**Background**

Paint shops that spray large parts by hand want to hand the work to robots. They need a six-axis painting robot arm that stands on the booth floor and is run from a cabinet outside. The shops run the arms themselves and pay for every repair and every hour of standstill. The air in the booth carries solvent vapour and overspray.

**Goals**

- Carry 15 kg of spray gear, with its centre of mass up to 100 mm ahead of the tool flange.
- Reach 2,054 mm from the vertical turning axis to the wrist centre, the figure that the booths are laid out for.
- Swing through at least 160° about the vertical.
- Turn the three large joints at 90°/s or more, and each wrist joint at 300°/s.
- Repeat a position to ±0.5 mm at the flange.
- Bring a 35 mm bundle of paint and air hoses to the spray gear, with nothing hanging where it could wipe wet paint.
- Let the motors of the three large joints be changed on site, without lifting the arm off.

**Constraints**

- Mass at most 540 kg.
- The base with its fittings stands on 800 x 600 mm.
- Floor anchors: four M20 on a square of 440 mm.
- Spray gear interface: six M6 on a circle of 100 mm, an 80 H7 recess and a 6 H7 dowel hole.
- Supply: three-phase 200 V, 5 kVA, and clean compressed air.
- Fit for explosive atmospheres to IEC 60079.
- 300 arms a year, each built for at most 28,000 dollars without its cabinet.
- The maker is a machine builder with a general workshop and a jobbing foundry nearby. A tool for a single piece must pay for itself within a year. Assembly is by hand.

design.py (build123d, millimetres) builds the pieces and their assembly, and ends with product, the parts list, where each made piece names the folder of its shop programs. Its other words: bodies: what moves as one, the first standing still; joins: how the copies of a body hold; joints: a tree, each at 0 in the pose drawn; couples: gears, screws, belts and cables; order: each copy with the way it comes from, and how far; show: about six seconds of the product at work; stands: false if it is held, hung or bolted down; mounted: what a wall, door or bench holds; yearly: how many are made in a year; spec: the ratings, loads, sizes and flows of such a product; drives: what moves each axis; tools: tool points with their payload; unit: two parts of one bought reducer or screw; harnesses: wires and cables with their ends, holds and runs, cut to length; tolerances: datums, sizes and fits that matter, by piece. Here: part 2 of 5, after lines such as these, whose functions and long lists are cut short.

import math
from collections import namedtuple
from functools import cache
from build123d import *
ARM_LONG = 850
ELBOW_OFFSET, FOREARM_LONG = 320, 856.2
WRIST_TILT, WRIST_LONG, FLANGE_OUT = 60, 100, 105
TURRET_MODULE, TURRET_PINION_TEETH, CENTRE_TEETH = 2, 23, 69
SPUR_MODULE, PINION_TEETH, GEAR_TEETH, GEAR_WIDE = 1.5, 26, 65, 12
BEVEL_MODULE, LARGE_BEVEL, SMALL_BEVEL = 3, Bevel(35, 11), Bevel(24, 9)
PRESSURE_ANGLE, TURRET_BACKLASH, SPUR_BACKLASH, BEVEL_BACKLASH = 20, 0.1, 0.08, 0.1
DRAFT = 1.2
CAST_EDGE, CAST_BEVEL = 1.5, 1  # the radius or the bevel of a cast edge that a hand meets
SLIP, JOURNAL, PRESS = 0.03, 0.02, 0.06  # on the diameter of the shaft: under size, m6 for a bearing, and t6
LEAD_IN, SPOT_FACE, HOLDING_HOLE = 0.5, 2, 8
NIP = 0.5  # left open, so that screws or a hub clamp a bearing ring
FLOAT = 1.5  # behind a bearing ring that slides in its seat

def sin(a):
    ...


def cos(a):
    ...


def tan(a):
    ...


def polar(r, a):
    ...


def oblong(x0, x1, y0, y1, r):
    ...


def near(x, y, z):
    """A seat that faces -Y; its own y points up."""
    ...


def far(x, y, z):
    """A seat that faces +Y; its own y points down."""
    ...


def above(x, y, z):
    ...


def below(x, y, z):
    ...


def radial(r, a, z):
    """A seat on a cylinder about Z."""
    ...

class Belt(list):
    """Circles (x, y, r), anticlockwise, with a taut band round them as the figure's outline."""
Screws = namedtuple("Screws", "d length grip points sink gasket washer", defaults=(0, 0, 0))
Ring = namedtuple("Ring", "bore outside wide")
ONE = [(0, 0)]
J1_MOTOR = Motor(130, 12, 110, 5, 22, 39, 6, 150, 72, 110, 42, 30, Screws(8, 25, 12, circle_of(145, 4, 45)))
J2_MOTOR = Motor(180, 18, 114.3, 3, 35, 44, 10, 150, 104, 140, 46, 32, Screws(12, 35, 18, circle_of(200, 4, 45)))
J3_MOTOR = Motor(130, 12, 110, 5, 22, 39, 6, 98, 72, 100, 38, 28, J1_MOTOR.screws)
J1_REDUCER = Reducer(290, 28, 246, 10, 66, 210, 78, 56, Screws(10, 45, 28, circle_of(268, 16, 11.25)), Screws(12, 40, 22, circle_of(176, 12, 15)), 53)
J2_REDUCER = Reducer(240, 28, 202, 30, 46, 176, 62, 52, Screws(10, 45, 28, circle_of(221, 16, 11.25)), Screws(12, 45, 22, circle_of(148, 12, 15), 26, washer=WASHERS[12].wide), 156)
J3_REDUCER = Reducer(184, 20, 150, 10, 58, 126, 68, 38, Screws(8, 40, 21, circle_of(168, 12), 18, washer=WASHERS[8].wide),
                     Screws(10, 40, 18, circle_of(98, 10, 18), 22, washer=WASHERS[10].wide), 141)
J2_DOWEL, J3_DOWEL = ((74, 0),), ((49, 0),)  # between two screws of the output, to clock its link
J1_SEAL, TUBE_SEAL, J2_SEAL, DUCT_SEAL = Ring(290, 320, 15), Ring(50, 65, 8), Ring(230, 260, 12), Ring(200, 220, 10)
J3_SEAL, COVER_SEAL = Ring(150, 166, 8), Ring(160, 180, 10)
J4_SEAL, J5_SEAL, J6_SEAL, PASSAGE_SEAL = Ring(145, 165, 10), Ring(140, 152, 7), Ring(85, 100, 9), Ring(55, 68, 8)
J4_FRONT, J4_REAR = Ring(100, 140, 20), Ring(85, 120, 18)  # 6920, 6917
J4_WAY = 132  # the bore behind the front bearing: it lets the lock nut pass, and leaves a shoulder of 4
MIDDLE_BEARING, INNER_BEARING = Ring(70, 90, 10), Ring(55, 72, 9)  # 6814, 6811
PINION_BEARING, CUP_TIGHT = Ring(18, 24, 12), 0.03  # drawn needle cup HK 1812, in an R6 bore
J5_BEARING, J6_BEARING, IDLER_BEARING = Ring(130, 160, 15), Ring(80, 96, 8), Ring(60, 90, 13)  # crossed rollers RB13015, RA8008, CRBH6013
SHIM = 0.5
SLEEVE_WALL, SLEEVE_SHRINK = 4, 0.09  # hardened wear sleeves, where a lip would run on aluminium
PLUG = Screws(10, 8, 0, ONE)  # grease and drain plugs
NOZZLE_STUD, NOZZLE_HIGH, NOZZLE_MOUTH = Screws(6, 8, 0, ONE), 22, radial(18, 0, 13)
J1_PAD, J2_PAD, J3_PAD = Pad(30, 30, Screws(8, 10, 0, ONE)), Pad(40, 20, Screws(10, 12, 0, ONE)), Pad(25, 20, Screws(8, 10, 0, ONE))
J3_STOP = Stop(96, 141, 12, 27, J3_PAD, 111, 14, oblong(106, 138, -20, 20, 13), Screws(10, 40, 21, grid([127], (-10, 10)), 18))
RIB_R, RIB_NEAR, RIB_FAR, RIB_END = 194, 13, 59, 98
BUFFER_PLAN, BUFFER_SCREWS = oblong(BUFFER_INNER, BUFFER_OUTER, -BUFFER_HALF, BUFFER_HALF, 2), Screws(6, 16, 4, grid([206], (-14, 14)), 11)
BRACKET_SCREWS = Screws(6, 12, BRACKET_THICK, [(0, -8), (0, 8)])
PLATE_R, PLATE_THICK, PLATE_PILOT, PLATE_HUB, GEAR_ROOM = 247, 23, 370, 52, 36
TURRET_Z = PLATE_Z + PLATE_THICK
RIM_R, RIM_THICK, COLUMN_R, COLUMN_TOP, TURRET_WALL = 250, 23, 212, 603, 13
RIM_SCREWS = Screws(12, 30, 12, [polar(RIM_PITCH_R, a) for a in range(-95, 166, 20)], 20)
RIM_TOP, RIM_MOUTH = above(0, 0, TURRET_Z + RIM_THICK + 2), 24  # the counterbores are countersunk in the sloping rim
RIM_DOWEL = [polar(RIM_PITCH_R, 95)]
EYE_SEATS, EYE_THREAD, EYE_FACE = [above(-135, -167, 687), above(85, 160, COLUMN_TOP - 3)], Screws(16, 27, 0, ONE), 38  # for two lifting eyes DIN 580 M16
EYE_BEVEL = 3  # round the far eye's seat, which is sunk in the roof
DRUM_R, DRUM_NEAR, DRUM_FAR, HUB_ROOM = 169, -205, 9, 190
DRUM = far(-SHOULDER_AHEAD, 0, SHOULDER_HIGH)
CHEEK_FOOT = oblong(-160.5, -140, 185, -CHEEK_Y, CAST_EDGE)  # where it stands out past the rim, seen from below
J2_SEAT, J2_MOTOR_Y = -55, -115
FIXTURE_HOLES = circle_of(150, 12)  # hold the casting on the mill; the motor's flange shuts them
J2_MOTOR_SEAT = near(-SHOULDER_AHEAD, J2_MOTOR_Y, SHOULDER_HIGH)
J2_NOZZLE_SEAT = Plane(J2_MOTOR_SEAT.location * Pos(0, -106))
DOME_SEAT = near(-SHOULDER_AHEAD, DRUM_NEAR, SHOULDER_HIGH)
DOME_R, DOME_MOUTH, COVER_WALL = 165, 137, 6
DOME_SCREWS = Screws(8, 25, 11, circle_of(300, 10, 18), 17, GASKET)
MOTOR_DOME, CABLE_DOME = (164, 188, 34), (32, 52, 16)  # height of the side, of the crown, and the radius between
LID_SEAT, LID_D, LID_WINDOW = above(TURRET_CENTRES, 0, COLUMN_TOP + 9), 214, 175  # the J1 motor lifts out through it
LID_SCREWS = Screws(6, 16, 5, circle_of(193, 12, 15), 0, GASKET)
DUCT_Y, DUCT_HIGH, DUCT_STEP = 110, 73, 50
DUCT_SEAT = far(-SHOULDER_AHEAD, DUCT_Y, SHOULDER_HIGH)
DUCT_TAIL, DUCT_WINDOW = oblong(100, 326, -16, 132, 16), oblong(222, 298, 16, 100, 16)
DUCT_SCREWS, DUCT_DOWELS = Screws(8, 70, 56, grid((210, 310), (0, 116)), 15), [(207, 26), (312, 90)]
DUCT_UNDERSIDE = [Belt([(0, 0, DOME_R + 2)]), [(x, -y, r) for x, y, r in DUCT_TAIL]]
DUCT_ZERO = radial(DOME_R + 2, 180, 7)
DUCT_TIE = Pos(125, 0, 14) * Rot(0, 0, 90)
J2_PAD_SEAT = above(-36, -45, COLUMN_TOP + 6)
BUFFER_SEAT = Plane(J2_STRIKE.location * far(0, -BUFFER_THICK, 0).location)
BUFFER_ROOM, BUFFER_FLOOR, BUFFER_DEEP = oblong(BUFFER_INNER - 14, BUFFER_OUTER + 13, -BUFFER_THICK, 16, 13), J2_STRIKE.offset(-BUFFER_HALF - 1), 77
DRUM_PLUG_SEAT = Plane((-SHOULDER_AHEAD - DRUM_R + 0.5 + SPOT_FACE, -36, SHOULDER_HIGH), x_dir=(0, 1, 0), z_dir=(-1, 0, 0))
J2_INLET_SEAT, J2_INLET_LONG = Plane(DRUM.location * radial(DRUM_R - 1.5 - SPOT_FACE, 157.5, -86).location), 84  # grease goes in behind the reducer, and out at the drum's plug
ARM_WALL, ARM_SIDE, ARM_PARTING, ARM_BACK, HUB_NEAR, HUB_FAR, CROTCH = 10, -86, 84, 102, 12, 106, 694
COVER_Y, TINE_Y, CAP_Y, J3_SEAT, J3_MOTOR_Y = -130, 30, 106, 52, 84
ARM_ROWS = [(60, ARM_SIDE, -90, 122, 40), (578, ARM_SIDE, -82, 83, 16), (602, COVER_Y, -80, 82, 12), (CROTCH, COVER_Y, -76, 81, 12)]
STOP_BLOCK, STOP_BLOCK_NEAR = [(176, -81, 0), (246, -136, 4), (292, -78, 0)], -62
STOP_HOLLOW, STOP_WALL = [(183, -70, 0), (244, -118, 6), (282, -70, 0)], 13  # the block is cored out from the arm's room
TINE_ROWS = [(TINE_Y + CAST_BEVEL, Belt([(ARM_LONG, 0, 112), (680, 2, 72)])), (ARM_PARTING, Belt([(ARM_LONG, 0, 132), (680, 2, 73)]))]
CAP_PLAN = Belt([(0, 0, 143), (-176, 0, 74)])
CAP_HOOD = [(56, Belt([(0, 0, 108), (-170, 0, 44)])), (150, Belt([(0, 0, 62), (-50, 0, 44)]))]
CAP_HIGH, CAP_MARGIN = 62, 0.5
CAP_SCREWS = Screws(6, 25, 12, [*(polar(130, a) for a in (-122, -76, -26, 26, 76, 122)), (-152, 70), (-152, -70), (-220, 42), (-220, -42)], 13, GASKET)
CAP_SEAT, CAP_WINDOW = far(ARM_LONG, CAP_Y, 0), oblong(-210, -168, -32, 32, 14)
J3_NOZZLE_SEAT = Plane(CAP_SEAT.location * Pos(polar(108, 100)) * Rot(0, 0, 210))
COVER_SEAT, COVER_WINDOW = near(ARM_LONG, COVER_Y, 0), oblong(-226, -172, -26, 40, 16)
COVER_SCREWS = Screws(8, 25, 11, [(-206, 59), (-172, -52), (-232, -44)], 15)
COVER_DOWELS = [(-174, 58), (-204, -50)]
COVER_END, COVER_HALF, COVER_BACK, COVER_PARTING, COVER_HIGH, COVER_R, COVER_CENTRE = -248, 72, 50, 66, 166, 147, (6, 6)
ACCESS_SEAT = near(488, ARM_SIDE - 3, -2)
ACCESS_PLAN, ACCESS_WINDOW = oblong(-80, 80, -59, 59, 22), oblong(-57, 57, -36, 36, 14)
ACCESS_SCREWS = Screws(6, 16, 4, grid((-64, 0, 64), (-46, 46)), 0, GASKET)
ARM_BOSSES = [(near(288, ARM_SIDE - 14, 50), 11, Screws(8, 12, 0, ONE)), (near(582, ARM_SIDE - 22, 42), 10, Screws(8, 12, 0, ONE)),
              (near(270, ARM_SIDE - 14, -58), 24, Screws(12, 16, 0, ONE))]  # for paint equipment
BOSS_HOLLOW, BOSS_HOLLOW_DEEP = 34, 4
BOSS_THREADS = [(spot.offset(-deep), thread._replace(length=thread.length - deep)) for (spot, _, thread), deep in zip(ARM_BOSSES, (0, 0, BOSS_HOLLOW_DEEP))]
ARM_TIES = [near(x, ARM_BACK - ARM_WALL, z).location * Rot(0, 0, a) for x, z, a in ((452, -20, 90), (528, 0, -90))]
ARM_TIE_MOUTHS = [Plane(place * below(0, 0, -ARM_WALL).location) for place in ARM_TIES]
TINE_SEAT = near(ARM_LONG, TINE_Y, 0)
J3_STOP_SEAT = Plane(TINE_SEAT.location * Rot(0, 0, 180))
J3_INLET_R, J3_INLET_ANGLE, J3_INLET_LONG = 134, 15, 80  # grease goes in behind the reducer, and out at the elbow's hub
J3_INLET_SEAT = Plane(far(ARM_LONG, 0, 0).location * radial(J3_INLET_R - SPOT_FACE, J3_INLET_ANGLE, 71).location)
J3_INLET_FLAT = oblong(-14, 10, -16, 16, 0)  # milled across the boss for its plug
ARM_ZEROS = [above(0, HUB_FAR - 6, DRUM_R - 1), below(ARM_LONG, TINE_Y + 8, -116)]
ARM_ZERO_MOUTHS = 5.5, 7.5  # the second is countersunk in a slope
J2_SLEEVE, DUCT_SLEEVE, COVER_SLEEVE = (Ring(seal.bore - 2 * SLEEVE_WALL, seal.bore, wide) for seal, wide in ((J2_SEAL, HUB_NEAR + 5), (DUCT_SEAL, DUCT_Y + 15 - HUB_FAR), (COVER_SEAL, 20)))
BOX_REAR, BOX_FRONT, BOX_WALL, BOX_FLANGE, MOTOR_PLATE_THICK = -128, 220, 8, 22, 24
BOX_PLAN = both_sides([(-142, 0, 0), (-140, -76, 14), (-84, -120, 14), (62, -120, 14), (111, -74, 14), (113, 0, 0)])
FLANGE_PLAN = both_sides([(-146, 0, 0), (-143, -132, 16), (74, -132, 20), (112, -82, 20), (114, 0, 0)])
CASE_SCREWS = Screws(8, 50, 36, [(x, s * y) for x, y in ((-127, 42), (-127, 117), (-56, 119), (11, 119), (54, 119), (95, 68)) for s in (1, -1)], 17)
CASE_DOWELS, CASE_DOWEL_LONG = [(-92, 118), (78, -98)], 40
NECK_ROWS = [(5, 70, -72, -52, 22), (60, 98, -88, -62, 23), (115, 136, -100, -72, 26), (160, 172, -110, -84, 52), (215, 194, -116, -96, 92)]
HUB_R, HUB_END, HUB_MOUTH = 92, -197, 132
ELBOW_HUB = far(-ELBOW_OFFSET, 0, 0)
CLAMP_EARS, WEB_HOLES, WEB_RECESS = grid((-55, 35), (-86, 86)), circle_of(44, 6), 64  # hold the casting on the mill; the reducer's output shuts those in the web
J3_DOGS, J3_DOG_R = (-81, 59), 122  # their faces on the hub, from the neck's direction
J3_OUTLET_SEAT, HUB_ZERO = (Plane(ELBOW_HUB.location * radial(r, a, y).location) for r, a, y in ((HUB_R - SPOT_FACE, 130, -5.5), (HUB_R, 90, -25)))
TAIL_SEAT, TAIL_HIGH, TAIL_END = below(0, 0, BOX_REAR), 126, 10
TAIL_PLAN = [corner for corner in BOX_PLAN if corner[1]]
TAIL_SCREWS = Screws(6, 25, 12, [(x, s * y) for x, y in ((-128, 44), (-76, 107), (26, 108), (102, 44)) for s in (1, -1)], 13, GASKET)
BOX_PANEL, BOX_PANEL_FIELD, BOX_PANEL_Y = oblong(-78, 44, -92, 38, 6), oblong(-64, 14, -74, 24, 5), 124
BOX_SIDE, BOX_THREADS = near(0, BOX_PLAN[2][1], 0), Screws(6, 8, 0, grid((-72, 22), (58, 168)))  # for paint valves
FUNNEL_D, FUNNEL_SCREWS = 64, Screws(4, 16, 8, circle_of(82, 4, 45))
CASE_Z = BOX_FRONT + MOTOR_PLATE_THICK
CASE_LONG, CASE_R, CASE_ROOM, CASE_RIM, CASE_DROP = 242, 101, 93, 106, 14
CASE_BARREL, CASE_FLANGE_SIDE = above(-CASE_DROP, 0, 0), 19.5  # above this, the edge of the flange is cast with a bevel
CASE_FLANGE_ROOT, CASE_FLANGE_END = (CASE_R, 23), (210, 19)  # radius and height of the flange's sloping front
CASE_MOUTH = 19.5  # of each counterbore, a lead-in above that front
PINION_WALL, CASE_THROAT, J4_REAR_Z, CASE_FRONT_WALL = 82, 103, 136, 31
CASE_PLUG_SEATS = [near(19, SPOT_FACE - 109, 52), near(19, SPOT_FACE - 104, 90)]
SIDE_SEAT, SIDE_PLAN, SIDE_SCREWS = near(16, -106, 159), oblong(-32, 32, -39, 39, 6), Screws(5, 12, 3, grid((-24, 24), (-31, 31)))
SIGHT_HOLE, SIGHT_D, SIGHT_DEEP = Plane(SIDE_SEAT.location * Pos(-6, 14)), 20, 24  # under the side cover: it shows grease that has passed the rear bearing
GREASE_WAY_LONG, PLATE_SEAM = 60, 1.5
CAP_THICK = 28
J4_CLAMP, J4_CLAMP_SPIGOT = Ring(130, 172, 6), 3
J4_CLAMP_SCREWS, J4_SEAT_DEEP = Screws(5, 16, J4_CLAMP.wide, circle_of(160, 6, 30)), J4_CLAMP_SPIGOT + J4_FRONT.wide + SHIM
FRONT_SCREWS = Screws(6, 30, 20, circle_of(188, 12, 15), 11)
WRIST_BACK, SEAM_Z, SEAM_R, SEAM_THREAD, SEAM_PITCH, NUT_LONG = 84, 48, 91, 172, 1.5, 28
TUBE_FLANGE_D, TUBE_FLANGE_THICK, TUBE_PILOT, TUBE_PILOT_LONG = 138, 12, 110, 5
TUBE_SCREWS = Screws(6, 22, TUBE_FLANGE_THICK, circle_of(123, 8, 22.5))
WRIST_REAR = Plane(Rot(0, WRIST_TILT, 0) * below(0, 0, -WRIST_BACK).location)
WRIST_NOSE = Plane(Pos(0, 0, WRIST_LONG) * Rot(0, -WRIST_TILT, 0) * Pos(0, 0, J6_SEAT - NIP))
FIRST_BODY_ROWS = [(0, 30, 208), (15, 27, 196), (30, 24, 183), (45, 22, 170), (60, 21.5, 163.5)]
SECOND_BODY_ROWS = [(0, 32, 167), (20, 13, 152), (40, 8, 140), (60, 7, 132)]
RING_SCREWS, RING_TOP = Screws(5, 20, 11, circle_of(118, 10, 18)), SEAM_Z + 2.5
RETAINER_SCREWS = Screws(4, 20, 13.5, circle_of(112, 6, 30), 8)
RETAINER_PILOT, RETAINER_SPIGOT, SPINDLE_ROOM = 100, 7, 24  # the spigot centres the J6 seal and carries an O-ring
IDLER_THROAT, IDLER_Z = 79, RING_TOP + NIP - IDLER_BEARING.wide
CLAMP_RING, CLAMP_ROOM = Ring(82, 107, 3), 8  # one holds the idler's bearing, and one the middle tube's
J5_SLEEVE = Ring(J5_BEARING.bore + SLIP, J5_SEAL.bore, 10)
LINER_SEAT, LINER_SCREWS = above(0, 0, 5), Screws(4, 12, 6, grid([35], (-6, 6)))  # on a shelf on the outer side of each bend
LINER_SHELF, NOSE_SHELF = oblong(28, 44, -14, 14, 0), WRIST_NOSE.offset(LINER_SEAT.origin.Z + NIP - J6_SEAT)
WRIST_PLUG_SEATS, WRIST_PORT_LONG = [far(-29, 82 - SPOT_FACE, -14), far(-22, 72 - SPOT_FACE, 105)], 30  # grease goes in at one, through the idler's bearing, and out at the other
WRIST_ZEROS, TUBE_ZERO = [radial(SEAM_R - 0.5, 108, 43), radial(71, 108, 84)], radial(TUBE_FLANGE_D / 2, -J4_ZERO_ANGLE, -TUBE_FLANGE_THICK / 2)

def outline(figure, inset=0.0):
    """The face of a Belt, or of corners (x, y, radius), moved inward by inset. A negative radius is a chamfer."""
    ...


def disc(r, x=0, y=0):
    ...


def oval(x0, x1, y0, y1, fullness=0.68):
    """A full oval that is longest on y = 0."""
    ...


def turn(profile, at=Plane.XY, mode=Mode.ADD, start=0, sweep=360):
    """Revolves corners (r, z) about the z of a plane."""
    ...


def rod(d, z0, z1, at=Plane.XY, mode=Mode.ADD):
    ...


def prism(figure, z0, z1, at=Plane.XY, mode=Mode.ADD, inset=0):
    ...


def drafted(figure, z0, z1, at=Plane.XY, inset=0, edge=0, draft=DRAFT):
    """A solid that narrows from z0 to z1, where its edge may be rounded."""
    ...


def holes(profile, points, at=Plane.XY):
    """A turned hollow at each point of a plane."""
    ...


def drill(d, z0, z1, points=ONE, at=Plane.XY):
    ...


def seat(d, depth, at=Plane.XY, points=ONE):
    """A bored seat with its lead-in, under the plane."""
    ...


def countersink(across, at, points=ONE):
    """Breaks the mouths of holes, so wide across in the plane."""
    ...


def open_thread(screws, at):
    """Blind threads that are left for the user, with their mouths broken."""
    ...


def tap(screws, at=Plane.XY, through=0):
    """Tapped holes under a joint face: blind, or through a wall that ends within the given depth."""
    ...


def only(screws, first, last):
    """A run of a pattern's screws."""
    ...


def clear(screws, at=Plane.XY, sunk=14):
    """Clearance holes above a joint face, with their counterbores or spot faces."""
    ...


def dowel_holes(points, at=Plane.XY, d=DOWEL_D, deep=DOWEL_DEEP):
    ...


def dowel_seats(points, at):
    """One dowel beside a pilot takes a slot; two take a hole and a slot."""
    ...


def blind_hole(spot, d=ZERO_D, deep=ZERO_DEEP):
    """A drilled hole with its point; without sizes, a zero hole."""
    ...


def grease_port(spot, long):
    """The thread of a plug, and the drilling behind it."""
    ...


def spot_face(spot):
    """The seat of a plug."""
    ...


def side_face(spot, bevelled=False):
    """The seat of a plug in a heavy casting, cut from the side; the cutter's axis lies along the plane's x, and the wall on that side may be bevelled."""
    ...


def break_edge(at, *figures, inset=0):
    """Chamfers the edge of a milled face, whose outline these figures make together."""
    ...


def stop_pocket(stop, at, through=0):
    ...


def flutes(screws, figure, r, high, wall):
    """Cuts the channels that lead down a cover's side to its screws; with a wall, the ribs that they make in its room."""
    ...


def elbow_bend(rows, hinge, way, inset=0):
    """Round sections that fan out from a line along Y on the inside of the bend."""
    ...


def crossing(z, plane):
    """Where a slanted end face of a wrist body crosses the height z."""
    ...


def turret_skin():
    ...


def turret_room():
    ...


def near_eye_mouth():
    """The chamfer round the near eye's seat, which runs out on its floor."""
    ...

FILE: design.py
@cache
def make_turret():
    with BuildPart() as turret:
        add(turret_skin())
        add(turret_room(), mode=Mode.SUBTRACT)
        seat(PLATE_PILOT, 6, below(0, 0, TURRET_Z))
        break_edge(below(0, 0, TURRET_Z), disc(RIM_R), CHEEK_FOOT)
        clear(RIM_SCREWS, above(0, 0, TURRET_Z))
        countersink(RIM_MOUTH, RIM_TOP, RIM_SCREWS.points)
        dowel_seats([(x, -y) for x, y in RIM_DOWEL], below(0, 0, TURRET_Z))
        seat(J2_SEAL.outside, J2_SEAL.wide + 1, DRUM.offset(DRUM_FAR))
        drill(J2_REDUCER.flange + 4, J2_SEAT, J2_SEAT + 4, at=DRUM)
        seat(J2_REDUCER.pilot, 12, DRUM.offset(J2_SEAT))
        tap(J2_REDUCER.case_screws, DRUM.offset(J2_SEAT))
        seat(J2_MOTOR.pilot, 26, J2_MOTOR_SEAT)
        tap(J2_MOTOR.screws, J2_MOTOR_SEAT)
        drill(HOLDING_HOLE, -28, 0, FIXTURE_HOLES, J2_MOTOR_SEAT)
        tap(NOZZLE_STUD, J2_NOZZLE_SEAT)
        break_edge(DOME_SEAT, disc(DOME_R))
        tap(DOME_SCREWS, DOME_SEAT)
        break_edge(LID_SEAT, disc(LID_D / 2 + 1))
        tap(LID_SCREWS, LID_SEAT, through=25)
        tap(DUCT_SCREWS, DUCT_SEAT, through=19)
        dowel_holes(DUCT_DOWELS, DUCT_SEAT)
        drill(J2_PAD.d + 2, 0, 12, at=J2_PAD_SEAT)
        tap(J2_PAD.stud, J2_PAD_SEAT)
        prism(BUFFER_ROOM, 0, BUFFER_DEEP, BUFFER_FLOOR, Mode.SUBTRACT)
        tap(BUFFER_SCREWS, BUFFER_SEAT)
        for spot in EYE_SEATS:
            drill(EYE_FACE, 0, 18, at=spot)
            open_thread(EYE_THREAD, spot)
        turn([(0, 1), (EYE_FACE / 2, 1), (EYE_FACE / 2 + EYE_BEVEL, 1 + EYE_BEVEL), (0, 1 + EYE_BEVEL)], EYE_SEATS[1], Mode.SUBTRACT)
        add(near_eye_mouth(), mode=Mode.SUBTRACT)
        for spot in (DRUM_PLUG_SEAT, J2_INLET_SEAT):
            side_face(spot, bevelled=True)
        tap(PLUG, DRUM_PLUG_SEAT, through=15)
        grease_port(J2_INLET_SEAT, J2_INLET_LONG)
    return turret.part


def dome(side, crown, edge, wall=0):
    """A fluted dome of the shoulder, or with a wall its room."""
    with BuildPart() as body:
        turn([(0, 0), (DOME_R - wall, 0), (DOME_R - wall - side * tan(3), side - wall, edge - wall), (78, crown - wall, 200), (0, crown - wall)])
        flutes(DOME_SCREWS, disc(DOME_R), 11, crown, wall)
    return body.part


def hollowed(outside, room, screws):
    with BuildPart() as cover:
        add(outside)
        add(room, mode=Mode.SUBTRACT)
        clear(screws, sunk=SPOT_FACE + 1)
    return cover.part


@cache
def make_motor_dome():
    return hollowed(dome(*MOTOR_DOME), dome(*MOTOR_DOME, COVER_WALL), DOME_SCREWS)


@cache
def make_cable_dome():
    return hollowed(dome(*CABLE_DOME), dome(*CABLE_DOME, COVER_WALL), DOME_SCREWS)


@cache
def shoulder_duct_skin():
    with BuildPart() as skin:
        add(drafted(disc(DOME_R + 2), 0, DUCT_HIGH, draft=1.5))
        add(drafted(DUCT_TAIL, 0, DUCT_HIGH - 7, edge=5))
    return skin.part


@cache
def shoulder_duct_room():
    with BuildPart() as room:
        throat = DUCT_SEAL.bore / 2 + 4
        turn([(0, -10), (throat, -10), (throat, 14), (DOME_R - 7, 14, 5), (DOME_R - 8, DUCT_HIGH - 27, 5), (DOME_MOUTH + 3, DUCT_HIGH - 20), (DOME_MOUTH + 3, DUCT_HIGH + 10), (0, DUCT_HIGH + 10)])
        prism(oblong(90, 200, -6, 103, 16), 14, DUCT_HIGH - 15)
        prism(oblong(165, 317, -6, 122, 16), 10, DUCT_HIGH - 15)
        drill(24, 0, DUCT_HIGH, DUCT_SCREWS.points)
        drill(20, 0, 18, DUCT_DOWELS)
        prism(DUCT_WINDOW, -10, 20)
    return room.part


@cache
def make_shoulder_duct():
    with BuildPart() as duct:
        add(shoulder_duct_skin())
        add(shoulder_duct_room(), mode=Mode.SUBTRACT)
        seat(DUCT_SEAL.outside, DUCT_SEAL.wide, below(0, 0, 0))
        break_edge(below(0, 0, 0), *DUCT_UNDERSIDE)
        break_edge(above(0, 0, DUCT_HIGH), disc(DOME_R))
        clear(DUCT_SCREWS)
        countersink(DUCT_SCREWS.sink + 2 * LEAD_IN, above(0, 0, DUCT_HIGH - 7), DUCT_SCREWS.points)
        dowel_seats([(x, -y) for x, y in DUCT_DOWELS], below(0, 0, 0))
        blind_hole(DUCT_ZERO)
        tap(only(DOME_SCREWS, 0, 1), above(0, 0, DUCT_HIGH), through=17)
        tap(only(DOME_SCREWS, 1, None), above(0, 0, DUCT_HIGH))
        tap(BRACKET_SCREWS, Plane(DUCT_TIE), through=14)
    return duct.part


# ================================================================ lower arm
def arm_section(x, side, rear, front, r, inset=0):
    lean, back = (ARM_PARTING - side) * tan(DRAFT), ARM_BACK - ARM_PARTING
    corners = [(side, rear + lean, 14), (ARM_PARTING, rear, 0), (ARM_BACK, rear + back * 0.7, 16), (ARM_BACK, front - back * 0.7, 16), (ARM_PARTING, front, 0), (side, front - lean, r)]
    return Plane.YZ.offset(x) * outline(corners, inset)


def drum_clearance(wall=0):
    """The arm overhangs the turret's drum on this slope."""
    return [near(0, HUB_NEAR + wall, 0) * outline(disc(DRUM_R + 4 + wall / 2)), near(0, ARM_SIDE - 4, 0) * outline(disc(424 + wall * 1.2, -195, -108))]


def hub_rib():
    """Its end, which lands on the J2 stop buffer, has rounded edges."""
    with BuildPart() as rib:
        turn([(160, RIB_NEAR), (RIB_R - 1, RIB_NEAR, 3), (RIB_R, RIB_FAR, 3), (160, RIB_FAR)], far(0, 0, 0), start=-RIB_END, sweep=RIB_END - 25)
        fillet(rib.faces().sort_by(Axis.X)[0].edges(), CAST_EDGE)
    return rib.part


@cache
def lower_arm_skin():
    hub = far(0, 0, 0)
    with BuildPart() as skin:
        loft([arm_section(*row) for row in ARM_ROWS], ruled=True)
        crotch = Plane((CROTCH, TINE_Y + 4, 0), z_dir=(-cos(DRAFT), sin(DRAFT), 0))
        split(bisect_by=crotch)
        fillet(skin.faces().filter_by(crotch).edges().sort_by(Axis.Y)[:-1], CAST_EDGE)
        add(drafted(STOP_BLOCK, -ARM_PARTING, -STOP_BLOCK_NEAR, Plane.XZ, edge=CAST_EDGE))
        add(drafted(STOP_BLOCK, -ARM_PARTING, -ARM_PARTING - CAST_BEVEL, Plane.XZ, draft=45))
        loft(drum_clearance(), ruled=True, mode=Mode.SUBTRACT)
        fillet(skin.edges(Select.NEW).filter_by(lambda edge: (edge @ 0.5).Y < HUB_NEAR - 1).sort_by(Axis.Z), CAST_EDGE)
        turn([(0, HUB_NEAR), (DRUM_R - 2, HUB_NEAR, 1), (DRUM_R - 0.5, ARM_PARTING), (DRUM_R - 1.5, HUB_FAR, CAST_EDGE), (0, HUB_FAR)], hub)
        add(hub_rib())
        add(drafted(disc(J2_SLEEVE.bore / 2 + 4), HUB_NEAR, -5, hub))
        add(drafted(disc(DUCT_SLEEVE.bore / 2 + 4), HUB_FAR, DUCT_Y + 15, hub))
        loft([near(0, y, 0) * outline(plan) for y, plan in TINE_ROWS], ruled=True)
        add(drafted(TINE_ROWS[0][1], -CAST_BEVEL, 0, near(0, TINE_Y, 0), draft=45))
        add(drafted(CAP_PLAN, ARM_PARTING - CAP_Y, 0, CAP_SEAT, inset=-1))
        add(drafted(CAP_PLAN, ARM_PARTING - CAP_Y, ARM_PARTING - CAP_Y - CAST_BEVEL, CAP_SEAT, inset=-1, draft=45))
        add(drafted(ACCESS_PLAN, -12, 0, ACCESS_SEAT, inset=-3, edge=CAST_EDGE, draft=5))
        for spot, r, _ in ARM_BOSSES:
            add(drafted(disc(r + 1), -40, 0, spot, edge=3))
        add(drafted(disc(BOSS_HOLLOW / 2), 0, -BOSS_HOLLOW_DEEP, ARM_BOSSES[-1][0], draft=10), mode=Mode.SUBTRACT)
        add(drafted(oblong(110, J3_INLET_R, -13, 13, 4), ARM_PARTING, 58, Plane(far(ARM_LONG, 0, 0).location * Rot(0, 0, J3_INLET_ANGLE)), edge=3))
    return skin.part


@cache
def lower_arm_room():
    rows = [*ARM_ROWS[:2], (ARM_ROWS[2][0] + 26, COVER_Y + 12, *ARM_ROWS[2][2:]), (CROTCH - ARM_WALL - 2, COVER_Y + 12, *ARM_ROWS[3][2:])]
    with BuildPart() as room:
        loft([arm_section(*row, ARM_WALL) for row in rows], ruled=True)
        prism(STOP_HOLLOW, STOP_WALL - ARM_PARTING, -STOP_BLOCK_NEAR - STOP_WALL, Plane.XZ)
        loft(drum_clearance(ARM_WALL + 4), ruled=True, mode=Mode.SUBTRACT)
        rod(2 * DRUM_R - 30, 0, 31, far(0, 0, 0), Mode.SUBTRACT)
        prism(oblong(CROTCH - 30, ARM_LONG - 60, -58, 62, 12), 12 - CAP_Y, -TINE_Y - 19, Plane.XZ)
        prism(J3_STOP.tenon, -37, 0, J3_STOP_SEAT, Mode.SUBTRACT, -6)
        rod(J3_REDUCER.flange + 26, TINE_Y, CAP_Y, far(ARM_LONG, 0, 0), Mode.SUBTRACT)
        turn([(0, 18), (50, 18, 6), (58, 31, 3), (DRUM_R - 12, 31, 8), (DRUM_R - 12, HUB_FAR - 11, 8), (88, HUB_FAR - 11, 5), (88, DUCT_Y + 25), (0, DUCT_Y + 25)], far(0, 0, 0))
        add([drafted(disc(r + 3), -14, -34, spot, draft=10) for spot, r, _ in ARM_BOSSES[2:]], mode=Mode.SUBTRACT)
        prism(ACCESS_WINDOW, -25, 10, ACCESS_SEAT)
        prism(COVER_WINDOW, -35, 10, COVER_SEAT)
        prism(CAP_WINDOW, -25, 10, CAP_SEAT)
    return room.part


def land(d, z0, z1, at):
    """Cuts a cast boss down to the land for a sleeve or a bearing, with a lead-in at z1."""
    turn([(d / 2, z0), (d / 2 + 8, z0), (d / 2 + 8, z1), (d / 2 - LEAD_IN, z1), (d / 2, z1 - math.copysign(LEAD_IN, z1 - z0))], at, Mode.SUBTRACT)

@cache
def make_lower_arm():
    output, motor = J2_SEAT + J2_REDUCER.long, far(ARM_LONG, J3_MOTOR_Y, 0)
    with BuildPart() as arm:
        add(lower_arm_skin())
        add(lower_arm_room(), mode=Mode.SUBTRACT)
        land(J2_SLEEVE.bore + SLEEVE_SHRINK, HUB_NEAR, -5, far(0, 0, 0))
        land(DUCT_SLEEVE.bore + SLEEVE_SHRINK, HUB_FAR, DUCT_Y + 15, far(0, 0, 0))
        seat(J2_REDUCER.output, output + 5, near(0, -5, 0))
        clear(J2_REDUCER.output_screws, far(0, output, 0), sunk=3)
        dowel_seats(J2_DOWEL, near(0, output, 0))
        seat(J3_REDUCER.flange + 2, J3_SEAT - TINE_Y, TINE_SEAT)
        seat(J3_REDUCER.pilot, J3_REDUCER.behind + 2, near(ARM_LONG, J3_SEAT, 0))
        seat(190, CAP_Y - J3_MOTOR_Y, CAP_SEAT)
        seat(J3_MOTOR.pilot, J3_MOTOR_Y - J3_SEAT, motor)
        clear(J3_REDUCER.case_screws, far(ARM_LONG, J3_SEAT, 0))
        tap(J3_MOTOR.screws, motor)
        stop_pocket(J3_STOP, J3_STOP_SEAT)
        prism(J3_INLET_FLAT, 0, SPOT_FACE + 1, J3_INLET_SEAT, Mode.SUBTRACT)
        grease_port(J3_INLET_SEAT, J3_INLET_LONG)
        break_edge(CAP_SEAT, CAP_PLAN, inset=-CAP_MARGIN)
        tap(only(CAP_SCREWS, 0, -2), CAP_SEAT)
        tap(only(CAP_SCREWS, -2, None), CAP_SEAT, through=17)
        tap(NOZZLE_STUD, J3_NOZZLE_SEAT)
        tap(COVER_SCREWS, COVER_SEAT)
        dowel_holes(COVER_DOWELS, COVER_SEAT)
        tap(ACCESS_SCREWS, ACCESS_SEAT, through=16)
        for place in ARM_TIES:
            tap(BRACKET_SCREWS, Plane(place), through=ARM_WALL)
        for spot in ARM_TIE_MOUTHS:
            countersink(BRACKET_SCREWS.d + 2 * LEAD_IN, spot, BRACKET_SCREWS.points)
        for spot, thread in BOSS_THREADS:
            open_thread(thread, spot)
        for spot, mouth in zip(ARM_ZEROS, ARM_ZERO_MOUTHS):
            blind_hole(spot)
            countersink(mouth, spot)
    return arm.part


def elbow_cap_body(wall):
    """The cap's outside, or with a wall its room."""
    with BuildPart() as body:
        loft([Plane.XY.offset(z - wall) * outline(plan, 0.8 * wall) for z, plan in CAP_HOOD], ruled=True)
        fillet(body.faces().sort_by(Axis.Z)[-1].edges(), 10 - wall)
        add(drafted(CAP_PLAN, 0, CAP_HIGH - wall, inset=wall, edge=14 - wall, draft=3))
        flutes(CAP_SCREWS, CAP_PLAN, 9, CAP_HIGH + 1, wall)
    return body.part


@cache
def make_elbow_cap():
    return hollowed(elbow_cap_body(0), elbow_cap_body(COVER_WALL), CAP_SCREWS)


def elbow_cover_body(wall):
    """The cover's outside, or with a wall its room."""
    sides = COVER_CENTRE[1] - COVER_HALF, COVER_CENTRE[1] + COVER_HALF
    trunk, foot = oblong(COVER_END, 24, *sides, 24), oblong(COVER_END, -122, *sides, 24)
    with BuildPart() as body:
        add(drafted(trunk, COVER_PARTING, COVER_HIGH - wall, inset=wall))
        add(drafted(foot, COVER_PARTING, 2 * wall, inset=wall))
        back = COVER_PARTING - 2 if wall else COVER_BACK
        turn([(0, back), (COVER_R - 1 - 1.3 * wall, back), (COVER_R - 1.3 * wall, COVER_PARTING), (COVER_HALF + 1 - 0.6 * wall, COVER_HIGH - wall), (0, COVER_HIGH - wall)], above(*COVER_CENTRE, 0))
        if not wall:
            add(drafted(trunk, COVER_PARTING, COVER_BACK))  # the trunk's floor, between the foot and the cone
            fillet(body.faces().sort_by(Axis.Z)[-1].edges(), 4)
        flutes(COVER_SCREWS, oblong(COVER_END - 3, 0, *sides, 34), 10, COVER_HIGH + 1, wall)
    return body.part


@cache
def elbow_cover_room():
    with BuildPart() as room:
        add(elbow_cover_body(COVER_WALL))
        rod(COVER_SEAL.bore + 8, COVER_BACK - 10, COVER_PARTING + 2)
        drill(20, 0, 18, COVER_DOWELS)
        prism(COVER_WINDOW, -10, 14)
    return room.part


@cache
def make_elbow_cover():
    with BuildPart() as cover:
        add(hollowed(elbow_cover_body(0), elbow_cover_room(), COVER_SCREWS))
        seat(COVER_SEAL.outside, COVER_SEAL.wide, below(0, 0, COVER_BACK))
        dowel_seats([(x, -y) for x, y in COVER_DOWELS], below(0, 0, 0))
    return cover.part


# ================================================================ elbow housing and gear case
def neck(wall=0):
    return [Plane((high - ELBOW_OFFSET, 0, 0), x_dir=(0, 0, -1), z_dir=(1, 0, 0)) * oval(-front + 2.5 * wall, -rear - 2.5 * wall, side + wall, back - wall) for high, front, rear, side, back in NECK_ROWS]


@cache
def elbow_housing_skin():
    flange = BOX_FRONT - BOX_FLANGE
    with BuildPart() as skin:
        loft([Plane.XY.offset(z) * outline(plan) for z, plan in ((BOX_REAR, BOX_PLAN), (flange - 22, BOX_PLAN), (flange, FLANGE_PLAN), (BOX_FRONT, FLANGE_PLAN))], ruled=True)
        loft(neck())
        land_r = COVER_SLEEVE.bore / 2
        turn([(0, HUB_END), (land_r + 3, HUB_END), (land_r + 4, HUB_END + COVER_SLEEVE.wide), (HUB_R - 3.5, HUB_END + COVER_SLEEVE.wide), (HUB_R, 0), (HUB_R - 0.6, TINE_Y - 3), (0, TINE_Y - 3)], ELBOW_HUB)
        for angle in J3_DOGS:
            back = -math.copysign(1, angle)
            dog = [(HUB_R - 6, 0, 4), (J3_DOG_R, 0, 4), (J3_DOG_R, back * 12, 4), (HUB_R - 12, back * 30, 4)]
            add([drafted(dog, 0, y, Plane(ELBOW_HUB.location * Rot(0, 0, angle)), edge=2) for y in (TINE_Y - 5, -6)])
        for side in (1, -1):
            add(drafted(BOX_PANEL, side * 118, side * BOX_PANEL_Y, Plane.XZ, draft=20))
            add(drafted(BOX_PANEL_FIELD, side * 125, side * 120.5, Plane.XZ, draft=20), mode=Mode.SUBTRACT)
    return skin.part


@cache
def elbow_housing_room():
    output = J3_SEAT - J3_REDUCER.long
    with BuildPart() as room:
        levels = ((BOX_REAR - 10, 22), (BOX_REAR + 20, 22), (BOX_REAR + 40, BOX_WALL), (BOX_FRONT - 44, BOX_WALL), (BOX_FRONT - 26, 12), (BOX_FRONT + 10, 12))
        loft([Plane.XY.offset(z) * outline(BOX_PLAN, wall) for z, wall in levels], ruled=True)
        loft(neck(BOX_WALL))
        turn([(0, output - 20), (64, output - 20), (HUB_R - 6, output - 3), (HUB_R - 6, TINE_Y), (0, TINE_Y)], ELBOW_HUB, Mode.SUBTRACT)
        holes([(0, -34), (11, -24, 4), (11, 10), (0, 10)], CASE_SCREWS.points, above(0, 0, BOX_FRONT))
        holes([(0, -17), (8, -17, 3), (10, 0), (0, 0)], BOX_THREADS.points, BOX_SIDE)
        for x, y in CLAMP_EARS:
            prism(Belt([(x, y, 11), (x, 1.2 * y, 14)]), BOX_REAR + 8, BOX_REAR + 18, mode=Mode.SUBTRACT)
        turn([(0, HUB_END - 10), (HUB_MOUTH / 2, HUB_END - 10), (HUB_MOUTH / 2, HUB_END + 24, 6), (HUB_R - 12, HUB_END + 36, 6), (HUB_R - 10, output - 20, 6), (0, output - 20)], ELBOW_HUB)
    return room.part


@cache
def make_elbow_housing():
    output, mouth = J3_SEAT - J3_REDUCER.long, ELBOW_HUB.offset(TINE_Y - 3)
    with BuildPart() as housing:
        add(elbow_housing_skin())
        add(elbow_housing_room(), mode=Mode.SUBTRACT)
        land(COVER_SLEEVE.bore + SLEEVE_SHRINK, HUB_END + COVER_SLEEVE.wide, HUB_END, ELBOW_HUB)
        seat(J3_SEAL.outside, J3_SEAL.wide + 1, mouth)
        drill(J3_REDUCER.pilot + 6, output + 5, TINE_Y - 3, at=ELBOW_HUB)
        seat(J3_REDUCER.output, 5, ELBOW_HUB.offset(output + 5))
        drill(WEB_RECESS, output - 2, output, at=ELBOW_HUB)
        drill(HOLDING_HOLE, output - 21, output, WEB_HOLES, ELBOW_HUB)
        drill(HOLDING_HOLE, BOX_REAR, BOX_REAR + 19, CLAMP_EARS)
        clear(J3_REDUCER.output_screws, near(-ELBOW_OFFSET, output, 0), sunk=3)
        dowel_seats(J3_DOWEL, ELBOW_HUB.offset(output))
        spot_face(J3_OUTLET_SEAT)
        tap(PLUG, J3_OUTLET_SEAT, through=13)
        blind_hole(HUB_ZERO)
        tap(CASE_SCREWS, above(0, 0, BOX_FRONT))
        dowel_seats(CASE_DOWELS, above(0, 0, BOX_FRONT))
        break_edge(above(0, 0, BOX_FRONT), FLANGE_PLAN)
        break_edge(TAIL_SEAT, BOX_PLAN)
        tap(TAIL_SCREWS, TAIL_SEAT)
        open_thread(BOX_THREADS, BOX_SIDE)
    return housing.part


def wrist_motor_cover_body(wall):
    """The cover's outside, or with a wall its room."""
    with BuildPart() as body:
        add(drafted(TAIL_PLAN, 0, TAIL_HIGH - (TAIL_END if wall else 0), inset=wall, edge=10 - wall))
        flutes(TAIL_SCREWS, TAIL_PLAN, 9, TAIL_HIGH + 1, wall)
    return body.part


@cache
def make_wrist_motor_cover():
    with BuildPart() as cover:
        add(hollowed(wrist_motor_cover_body(0), wrist_motor_cover_body(COVER_WALL), TAIL_SCREWS))
        seat(FUNNEL_D, TAIL_END, above(0, 0, TAIL_HIGH))
        tap(FUNNEL_SCREWS, above(0, 0, TAIL_HIGH), through=TAIL_END)
    return cover.part


@cache
def gear_case_skin():
    with BuildPart() as skin:
        prism(FLANGE_PLAN, 0, CASE_FLANGE_SIDE)
        add(drafted(FLANGE_PLAN, CASE_FLANGE_SIDE, 30, draft=35))
        turn([(0, 0), (CASE_FLANGE_END[0], 0), CASE_FLANGE_END, (*CASE_FLANGE_ROOT, 5), (CASE_R, 31), (0, 31)], CASE_BARREL, Mode.INTERSECT)
        turn([(0, 0), (CASE_R, 0), (CASE_R, CASE_LONG - 6, 5), (0, CASE_LONG - 1)], CASE_BARREL)
        turn([(0, CASE_LONG - 24), (CASE_RIM, CASE_LONG - 17, CAST_EDGE), (CASE_RIM, CASE_LONG), (0, CASE_LONG)])
        for side in (1, -1):
            add(drafted(oblong(-26, 58, 12, CASE_LONG - 28, 5), 0, side * 104, Plane.XZ, edge=2))
            for z0, z1 in ((100, 168), (180, 206)):
                add(drafted(oblong(60, CASE_R - CASE_DROP + 3, z0, z1, 4), 0, side * 42, Plane.XZ, edge=2))
        add(drafted(disc(20), -8, 0, CASE_PLUG_SEATS[0].offset(SPOT_FACE), edge=2, draft=8))
        add(drafted(SIDE_PLAN, -4, 0, SIDE_SEAT, inset=-1, draft=10))
    return skin.part


@cache
def gear_case_room():
    with BuildPart() as room:
        for z0, z1 in ((-10, PINION_WALL), (PINION_WALL + 15, J4_REAR_Z - 5), (J4_REAR_Z + J4_REAR.wide, CASE_LONG - CASE_FRONT_WALL)):
            turn([(0, z0), (CASE_ROOM, z0, 4), (CASE_ROOM, z1, 4), (0, z1)], CASE_BARREL)
        rod(CASE_THROAT - 6, 0, PINION_WALL + 20)
        rod(J4_REAR.outside - 10, PINION_WALL + 20, CASE_LONG)
        rod(J4_WAY - 6, CASE_LONG - CASE_FRONT_WALL - 1, CASE_LONG + 10)
    return room.part


def case_mouths():
    """Where the countersinks of the flange's counterbores begin."""
    (r0, z0), (r1, z1) = CASE_FLANGE_ROOT, CASE_FLANGE_END
    return [above(x, y, z0 + LEAD_IN + (z1 - z0) * (math.hypot(x + CASE_DROP, y) - r0) / (r1 - r0)) for x, y in CASE_SCREWS.points]


@cache
def make_gear_case():
    with BuildPart() as case:
        add(gear_case_skin())
        add(gear_case_room(), mode=Mode.SUBTRACT)
        seat(J4_FRONT.outside, J4_SEAT_DEEP, above(0, 0, CASE_LONG))
        drill(J4_WAY, CASE_LONG - CASE_FRONT_WALL - 2, CASE_LONG)
        seat(J4_REAR.outside, J4_REAR.wide + FLOAT, above(0, 0, J4_REAR_Z + J4_REAR.wide))
        drill(CASE_THROAT, PINION_WALL - 1, PINION_WALL + 17)
        seat(PINION_BEARING.outside - CUP_TIGHT, PINION_BEARING.wide, below(0, 0, PINION_WALL), PINION_SPOTS)
        drill(PINION_BEARING.bore + 2, PINION_WALL, PINION_WALL + 17, PINION_SPOTS)
        clear(CASE_SCREWS, above(0, 0, -MOTOR_PLATE_THICK))
        for spot in case_mouths():
            countersink(CASE_MOUTH, spot)
        dowel_seats([(x, -y) for x, y in CASE_DOWELS], below(0, 0, 0))
        tap(FRONT_SCREWS, above(0, 0, CASE_LONG))
        tap(J4_CLAMP_SCREWS, above(0, 0, CASE_LONG))
        tap(SIDE_SCREWS, SIDE_SEAT)
        blind_hole(SIGHT_HOLE, SIGHT_D, SIGHT_DEEP)
        break_edge(below(0, 0, 0), FLANGE_PLAN)
        break_edge(above(0, 0, CASE_LONG), disc(CASE_RIM))
        for spot in CASE_PLUG_SEATS:
            spot_face(spot)
            grease_port(spot, GREASE_WAY_LONG)
    return case.part


# ================================================================ wrist bodies
BAND_Z, NUT_TOP = SEAM_Z - 10, SEAM_Z + NUT_LONG
FIRST_BODY_END = SEAM_Z + J5_BEARING.wide - NIP


@cache
def first_wrist_body_skin():
    with BuildPart() as skin:
        loft(elbow_bend(FIRST_BODY_ROWS, crossing(BAND_Z, WRIST_REAR), 1))
        rod(2 * SEAM_R - 1, BAND_Z, FIRST_BODY_END)
        add(drafted(disc(12), -8, 0, WRIST_PLUG_SEATS[0].offset(SPOT_FACE), draft=8))
    return skin.part


@cache
def first_wrist_body_room():
    with BuildPart() as room:
        loft(elbow_bend(FIRST_BODY_ROWS, crossing(BAND_Z, WRIST_REAR), 1, 8))
        split(bisect_by=WRIST_REAR.offset(-19), keep=Keep.BOTTOM)
        prism(LINER_SHELF, -14, 0, LINER_SEAT, Mode.SUBTRACT)
        prism(oblong(40, SEAM_R, -14, 14, 0), -14, -4, LINER_SEAT, Mode.SUBTRACT)
        rod(TUBE_PILOT - 6, -24, 10, WRIST_REAR)
        rod(J5_BEARING.outside - 10, BAND_Z - 2, FIRST_BODY_END + 10)
    return room.part


@cache
def make_first_wrist_body():
    r = SEAM_THREAD / 2
    with BuildPart() as body:
        add(first_wrist_body_skin())
        add(first_wrist_body_room(), mode=Mode.SUBTRACT)
        turn([(r - 1, FIRST_BODY_END), (r, FIRST_BODY_END - 1), (r, SEAM_Z + 2.5), (r - 1.2, SEAM_Z + 2.5), (r - 1.2, SEAM_Z - 0.5), (100, SEAM_Z - 0.5), (100, FIRST_BODY_END)], mode=Mode.SUBTRACT)
        seat(J5_BEARING.outside, FIRST_BODY_END - SEAM_Z, above(0, 0, FIRST_BODY_END))
        seat(TUBE_PILOT, 21, WRIST_REAR)
        tap(TUBE_SCREWS, WRIST_REAR)
        tap(LINER_SCREWS, LINER_SEAT)
        spot_face(WRIST_PLUG_SEATS[0])
        tap(PLUG, WRIST_PLUG_SEATS[0], through=11)
        blind_hole(WRIST_ZEROS[0])
    return body.part


@cache
def second_wrist_body_skin():
    with BuildPart() as skin:
        loft(elbow_bend(SECOND_BODY_ROWS, crossing(NUT_TOP + 1, WRIST_NOSE), -1))
        turn([(0, -13), (60, -13), (65, -6, 6), (65, 0), (0, 0)], WRIST_NOSE)
        turn([(0, RING_TOP + NIP), (J5_SEAL.bore / 2, RING_TOP + NIP), (J5_SEAL.bore / 2, NUT_TOP + 0.5), (62, NUT_TOP + 3), (0, NUT_TOP + 3)])
        add(drafted(disc(12), -10, 0, WRIST_PLUG_SEATS[1].offset(SPOT_FACE), draft=8))
    return skin.part


@cache
def second_wrist_body_room():
    with BuildPart() as room:
        turn([(0, SEAM_Z - 10), (35, SEAM_Z - 10), (35, 68), (52, 76, 8), (52, 104, 20), (30, 125, 20), (0, 125)])
        rod(83, -68, 10, WRIST_NOSE)
    return room.part


@cache
def make_second_wrist_body():
    spigot = below(0, 0, RING_TOP + NIP)
    with BuildPart() as body:
        add(second_wrist_body_skin())
        add(second_wrist_body_room(), mode=Mode.SUBTRACT)
        land(J5_BEARING.bore, SEAM_Z + J5_BEARING.wide + J5_SLEEVE.wide, spigot.origin.Z, Plane.XY)
        seat(CLAMP_RING.outside + 1, CLAMP_ROOM, spigot)
        drill(IDLER_THROAT, SEAM_Z, 71)
        tap(RING_SCREWS, spigot)
        seat(RETAINER_PILOT, RETAINER_SPIGOT, WRIST_NOSE)
        seat(J6_BEARING.outside, J6_BEARING.wide + SHIM - NIP, WRIST_NOSE.offset(-RETAINER_SPIGOT))
        drill(J6_BEARING.outside - 5, -SPINDLE_ROOM, 0, at=WRIST_NOSE)
        tap(RETAINER_SCREWS, WRIST_NOSE)
        drill(82, 0, 2, at=NOSE_SHELF)
        tap(LINER_SCREWS, NOSE_SHELF)
        spot_face(WRIST_PLUG_SEATS[1])
        grease_port(WRIST_PLUG_SEATS[1], WRIST_PORT_LONG)
        blind_hole(WRIST_ZEROS[1])
    return body.part


# ================================================================ gear teeth
C = -LEAD_IN  # a chamfered corner of a profile
SET_SCREW = Screws(5, 8, 0, ONE)
# Each gear is shrunk on its tube, which carries about twice the peak torque without play; a low key, DIN 6885-3, clocks it and backs the fit
KEY_WIDE, KEY_HIGH, KEY_LONG, KEY_SUNK, KEYWAY_DEEP = 6, 4, 16, 2.5, 1.7
KEY_PLAN = Belt([(side * (KEY_LONG - KEY_WIDE) / 2, 0, KEY_WIDE / 2) for side in (-1, 1)])
CONE = 90 - WRIST_TILT / 2  # pitch cone of the 1:1 bevels
BEVEL_TIP, BEVEL_ROOT, BEVEL_RIM = 0.8 * BEVEL_MODULE, -1.1 * BEVEL_MODULE, -1.4 * BEVEL_MODULE  # stub teeth


def involute(r, pitch_r):
    """Degrees by which a flank has turned at radius r, from where it crosses the pitch circle."""
    def roll(angle):
        return math.tan(angle) - angle

    return math.degrees(roll(math.acos(min(1, pitch_r * cos(PRESSURE_ANGLE) / r))) - roll(math.radians(PRESSURE_ANGLE)))


def tip_r(module, teeth):
    return module * (teeth + 2) / 2


def cut_teeth(module, teeth, z0, z1, backlash=SPUR_BACKLASH):
    """Involute spur teeth, the first on +X."""
    pitch = module * teeth / 2
    root, tip = pitch - 1.25 * module, pitch + 1.1 * module
    foot = max(root, pitch * cos(PRESSURE_ANGLE))
    flank = [(r, 90 / teeth + math.degrees(backlash / 2 / pitch) + involute(r, pitch)) for r in (foot, 0.6 * foot + 0.4 * tip, tip)]
    sides = [[polar(r, s * a) for r, a in [(root, flank[0][1]), *flank]] for s in (1, -1)]
    edges = [Edge.make_three_point_arc(*side[1:]) for side in sides] + [Edge.make_line(sides[0][k], sides[1][k]) for k in (0, -1)]
    edges += [Edge.make_line(*side[:2]) for side in sides if foot > root]
    gap = Solid.extrude(Pos(0, 0, z0) * Face(Wire(edges)), (0, 0, z1 - z0))
    add([Rot(0, 0, 360 * (k + 0.5) / teeth) * gap for k in range(teeth)], mode=Mode.SUBTRACT)


def cone_long(bevel):
    return BEVEL_MODULE * bevel.teeth / 2 / sin(CONE)


def toe(bevel):
    """Size of the teeth at their inner end, against the outer."""
    return 1 - bevel.face / cone_long(bevel)


def back_cone(bevel):
    """The plane of a tooth's outer end; the apex is the origin, and the teeth face it."""
    return Plane(Vector(sin(CONE), 0, cos(CONE)) * cone_long(bevel), x_dir=(0, -1, 0), z_dir=(sin(CONE), 0, cos(CONE)))


def bevel_rim(bevel, bore):
    """Profile of a bevel blank, from its bore over the tips to the foot of the back cone."""
    rim = [back_cone(bevel).from_local_coords((0, high)) * size for size, high in ((toe(bevel), BEVEL_TIP), (1, BEVEL_TIP), (1, BEVEL_RIM))]
    return [(bore / 2, rim[0].Z + (rim[0].X - bore / 2) * tan(CONE)), *((p.X, p.Z) for p in rim)]


def bevel_gap(bevel):
    """A tooth gap on the back cone."""
    pitch = cone_long(bevel) * tan(CONE)
    half = math.degrees((math.pi * BEVEL_MODULE / 4 + BEVEL_BACKLASH / 2) / pitch)
    sides = [[Vector(polar(pitch + high, 90 + s * (half + involute(pitch + high, pitch)))) - (0, pitch) for high in (BEVEL_ROOT, 0, BEVEL_TIP + 0.3)] for s in (1, -1)]
    gap = Face(Wire([*(Edge.make_three_point_arc(*side) for side in sides), *(Edge.make_line(sides[0][k], sides[1][k]) for k in (0, -1))]))
    return gap.fillet_2d(1.2, gap.vertices().sort_by(Axis.Y)[:2])


def gap_angles(bevel):
    """The gaps start a quarter pitch past -X, so that two like rings mesh there."""
    return [180 + 360 * (k + 0.25) / bevel.teeth for k in range(bevel.teeth)]


def cut_bevel_teeth(bevel):
    plane, wire = back_cone(bevel), bevel_gap(bevel).outer_wire()
    gap = Solid.make_loft([plane.offset((size - 1) * cone_long(bevel)) * wire.scale(size, about=(0, 0, 0)) for size in (toe(bevel) - 0.02, 1.02)], ruled=True)
    add([Rot(0, 0, angle) * gap for angle in gap_angles(bevel)], mode=Mode.SUBTRACT)


def key_top(shaft, key):
    """From the axis to the top of a DIN 6885 key."""
    return shaft / 2 + (3 if key > 6 else 0.4 * key)


def keyway(shaft, key, z0, z1):
    prism(oblong(0, key_top(shaft, key) + 0.3, -key / 2, key / 2, 0), z0, z1, mode=Mode.SUBTRACT)


def key_at(d, z):
    """The floor of a low key's seat, on +X of a tube."""
    return radial(d / 2 - KEY_SUNK, 0, z)


def low_keyway(d, z0, z1):
    prism(oblong(0, d / 2 + KEYWAY_DEEP, -KEY_WIDE / 2, KEY_WIDE / 2, 0), z0, z1, mode=Mode.SUBTRACT)


def turned(profile, keys=()):
    """A turned piece, with seats for these keys."""
    with BuildPart() as piece:
        turn(profile)
        for key in keys:
            prism(KEY_PLAN, 0, KEY_HIGH, key, Mode.SUBTRACT)
    return piece.part


def shrunk_r(d):
    """The seat of a gear that is shrunk on."""
    return (d + PRESS) / 2


def journal_r(ring):
    """The seat of a bearing ring that is pressed on."""
    return (ring.bore + JOURNAL) / 2


def from_z(z0, profile):
    """A profile that is given along its link, moved to start at the piece's own origin."""
    return [(r, z - z0, *corner) for r, z, *corner in profile]


# ================================================================ J1 pinion and cable tube
J1_PINION_Z, J1_PINION_HUB, J1_PINION_LONG = 7, 12, 31
J1_PINION_TIP = tip_r(TURRET_MODULE, TURRET_PINION_TEETH)
J1_PINION = [(J1_MOTOR.shaft / 2, 0, C), (19, 0, C), (19, J1_PINION_HUB), (J1_PINION_TIP, J1_PINION_HUB), (J1_PINION_TIP, J1_PINION_LONG, C), (J1_MOTOR.shaft / 2, J1_PINION_LONG, C)]
J1_PINION_SCREW = radial(J1_MOTOR.shaft / 2 + SET_SCREW.length, 90, J1_PINION_HUB / 2)
CABLE_TUBE_D, CABLE_TUBE_SEAT, CABLE_TUBE_LONG = TUBE_SEAL.bore - 0.1, TUBE_SEAL.bore + PRESS, PLATE_HUB + J1_REDUCER.long + 16
CABLE_TUBE = [(22, 0, 1.5), (CABLE_TUBE_D / 2, 0, -1), (CABLE_TUBE_D / 2, CABLE_TUBE_LONG - 18), (CABLE_TUBE_SEAT / 2, CABLE_TUBE_LONG - 16),
              (CABLE_TUBE_SEAT / 2, CABLE_TUBE_LONG, C), (22, CABLE_TUBE_LONG, 1.5)]


@cache
def make_j1_pinion():
    with BuildPart() as pinion:
        turn(J1_PINION)
        cut_teeth(TURRET_MODULE, TURRET_PINION_TEETH, J1_PINION_HUB, J1_PINION_LONG, TURRET_BACKLASH)
        keyway(J1_MOTOR.shaft, J1_MOTOR.key, 0, J1_PINION_LONG)
        drill(SET_SCREW.d, -10, 1, at=J1_PINION_SCREW)
    return pinion.part


@cache
def make_cable_tube():
    return turned(CABLE_TUBE)


GEAR_Z = {"J6": CASE_Z + 8, "J5": CASE_Z + 28, "J4": CASE_Z + 63}  # where the teeth of each gear begin, 7 or more from the next pinion
GEAR_TIP, PINION_TIP = tip_r(SPUR_MODULE, GEAR_TEETH), tip_r(SPUR_MODULE, PINION_TEETH)
# The rear hub of the J6 gear keeps the inner tube's floating bearing in the motor plate
GEAR_HUB = {"J6": (CASE_Z + FLOAT - GEAR_Z["J6"], GEAR_Z["J5"] - GEAR_Z["J6"]), "J5": (0, 32), "J4": (0, 24)}
SPINDLE_BORE, MIDDLE_D, MIDDLE_SEAT, MIDDLE_BORE, INNER_D, BEVEL_SOCKET, INNER_BORE = 74, 72, 68, 60, 58, 54, 46
GEAR_BORE = {"J6": INNER_BEARING.bore + JOURNAL - PRESS, "J5": MIDDLE_SEAT, "J4": 83}
CAP_Z = CASE_Z + CASE_LONG
SPINDLE_END = CAP_Z + CAP_THICK + 2
J4_FRONT_Z = CAP_Z - J4_CLAMP_SPIGOT - J4_FRONT.wide
SPINDLE_BACK = CAP_Z + J4_CLAMP.wide + 1  # of its flange

J4_SLEEVE, J4_SLEEVE_Z = Ring(TUBE_FLANGE_D, J4_SEAL.bore, 12), SPINDLE_BACK + 2
BEARING_NUT, BEARING_NUT_PITCH = Ring(100, 130, 18), 2  # KM 20
TUBE_END, TUBE_D, TUBE_WALL, TUBE_NECK = FOREARM_LONG - WRIST_BACK - SHIM, 96, 6, 36
SMALL_SOCKET, SMALL_HUB = 29, WRIST_LONG - IDLER_Z - IDLER_BEARING.wide  # from the apex of a small bevel
SMALL_KEY = SMALL_HUB - 1 - KEY_LONG / 2
J5_GEAR_SOCKET = INNER_BEARING.wide + FLOAT

GEARS = {
    "J4": [(GEAR_BORE["J4"] / 2, 0, C), (GEAR_TIP, 0, C), (GEAR_TIP, GEAR_WIDE), (46.5, GEAR_WIDE), (46.5, GEAR_HUB["J4"][1], C), (GEAR_BORE["J4"] / 2, GEAR_HUB["J4"][1], C)],
    "J5": [(INNER_BEARING.outside / 2, 0, C), (GEAR_TIP, 0, C), (GEAR_TIP, GEAR_WIDE), (41, GEAR_WIDE), (41, GEAR_HUB["J5"][1], C), (MIDDLE_SEAT / 2, GEAR_HUB["J5"][1], C), (MIDDLE_SEAT / 2, J5_GEAR_SOCKET),
           (INNER_BEARING.outside / 2, J5_GEAR_SOCKET)],
    "J6": [(GEAR_BORE["J6"] / 2, GEAR_HUB["J6"][0], C), (33.5, GEAR_HUB["J6"][0], -3), (33.5, 0), (GEAR_TIP, 0, C), (GEAR_TIP, GEAR_WIDE), (33.5, GEAR_WIDE), (33.5, GEAR_HUB["J6"][1], -3),
           (GEAR_BORE["J6"] / 2, GEAR_HUB["J6"][1], C)],
}
SPINDLE_SHOULDER, SPINDLE_KEY = GEAR_Z["J4"] + GEAR_HUB["J4"][1], key_at(GEAR_BORE["J4"], GEAR_HUB["J4"][1] / 2)
SPINDLE = from_z(GEAR_Z["J4"], [
    (SPINDLE_BORE / 2, GEAR_Z["J4"], C), (shrunk_r(GEAR_BORE["J4"]), GEAR_Z["J4"], C), (shrunk_r(GEAR_BORE["J4"]), SPINDLE_SHOULDER), (J4_REAR.bore / 2 - 0.1, SPINDLE_SHOULDER),
    (J4_REAR.bore / 2 - 0.1, CASE_Z + J4_REAR_Z - 2), (journal_r(J4_REAR), CASE_Z + J4_REAR_Z - 1), (journal_r(J4_REAR), CASE_Z + J4_REAR_Z + J4_REAR.wide),
    (46.5, CASE_Z + J4_REAR_Z + J4_REAR.wide), (46.5, J4_FRONT_Z - 25), (J4_FRONT.bore / 2, J4_FRONT_Z - 21.5),
    (J4_FRONT.bore / 2, J4_FRONT_Z + J4_FRONT.wide), (54.5, J4_FRONT_Z + J4_FRONT.wide), (54.5, SPINDLE_BACK, 2), (J4_SLEEVE.outside / 2 - 1, SPINDLE_BACK), (J4_SLEEVE.outside / 2 - 1, J4_SLEEVE_Z),
    (shrunk_r(J4_SLEEVE.bore), J4_SLEEVE_Z), (shrunk_r(J4_SLEEVE.bore), SPINDLE_END, C), (TUBE_PILOT / 2, SPINDLE_END, C),
    (TUBE_PILOT / 2, SPINDLE_END - TUBE_PILOT_LONG - 0.5), (SPINDLE_BORE / 2, SPINDLE_END - TUBE_PILOT_LONG - 0.5, C)])
SPINDLE_RELIEF = (BEARING_NUT.bore / 2 - 1.5, J4_FRONT_Z - GEAR_Z["J4"] - 3, J4_FRONT_Z - GEAR_Z["J4"] + 1)
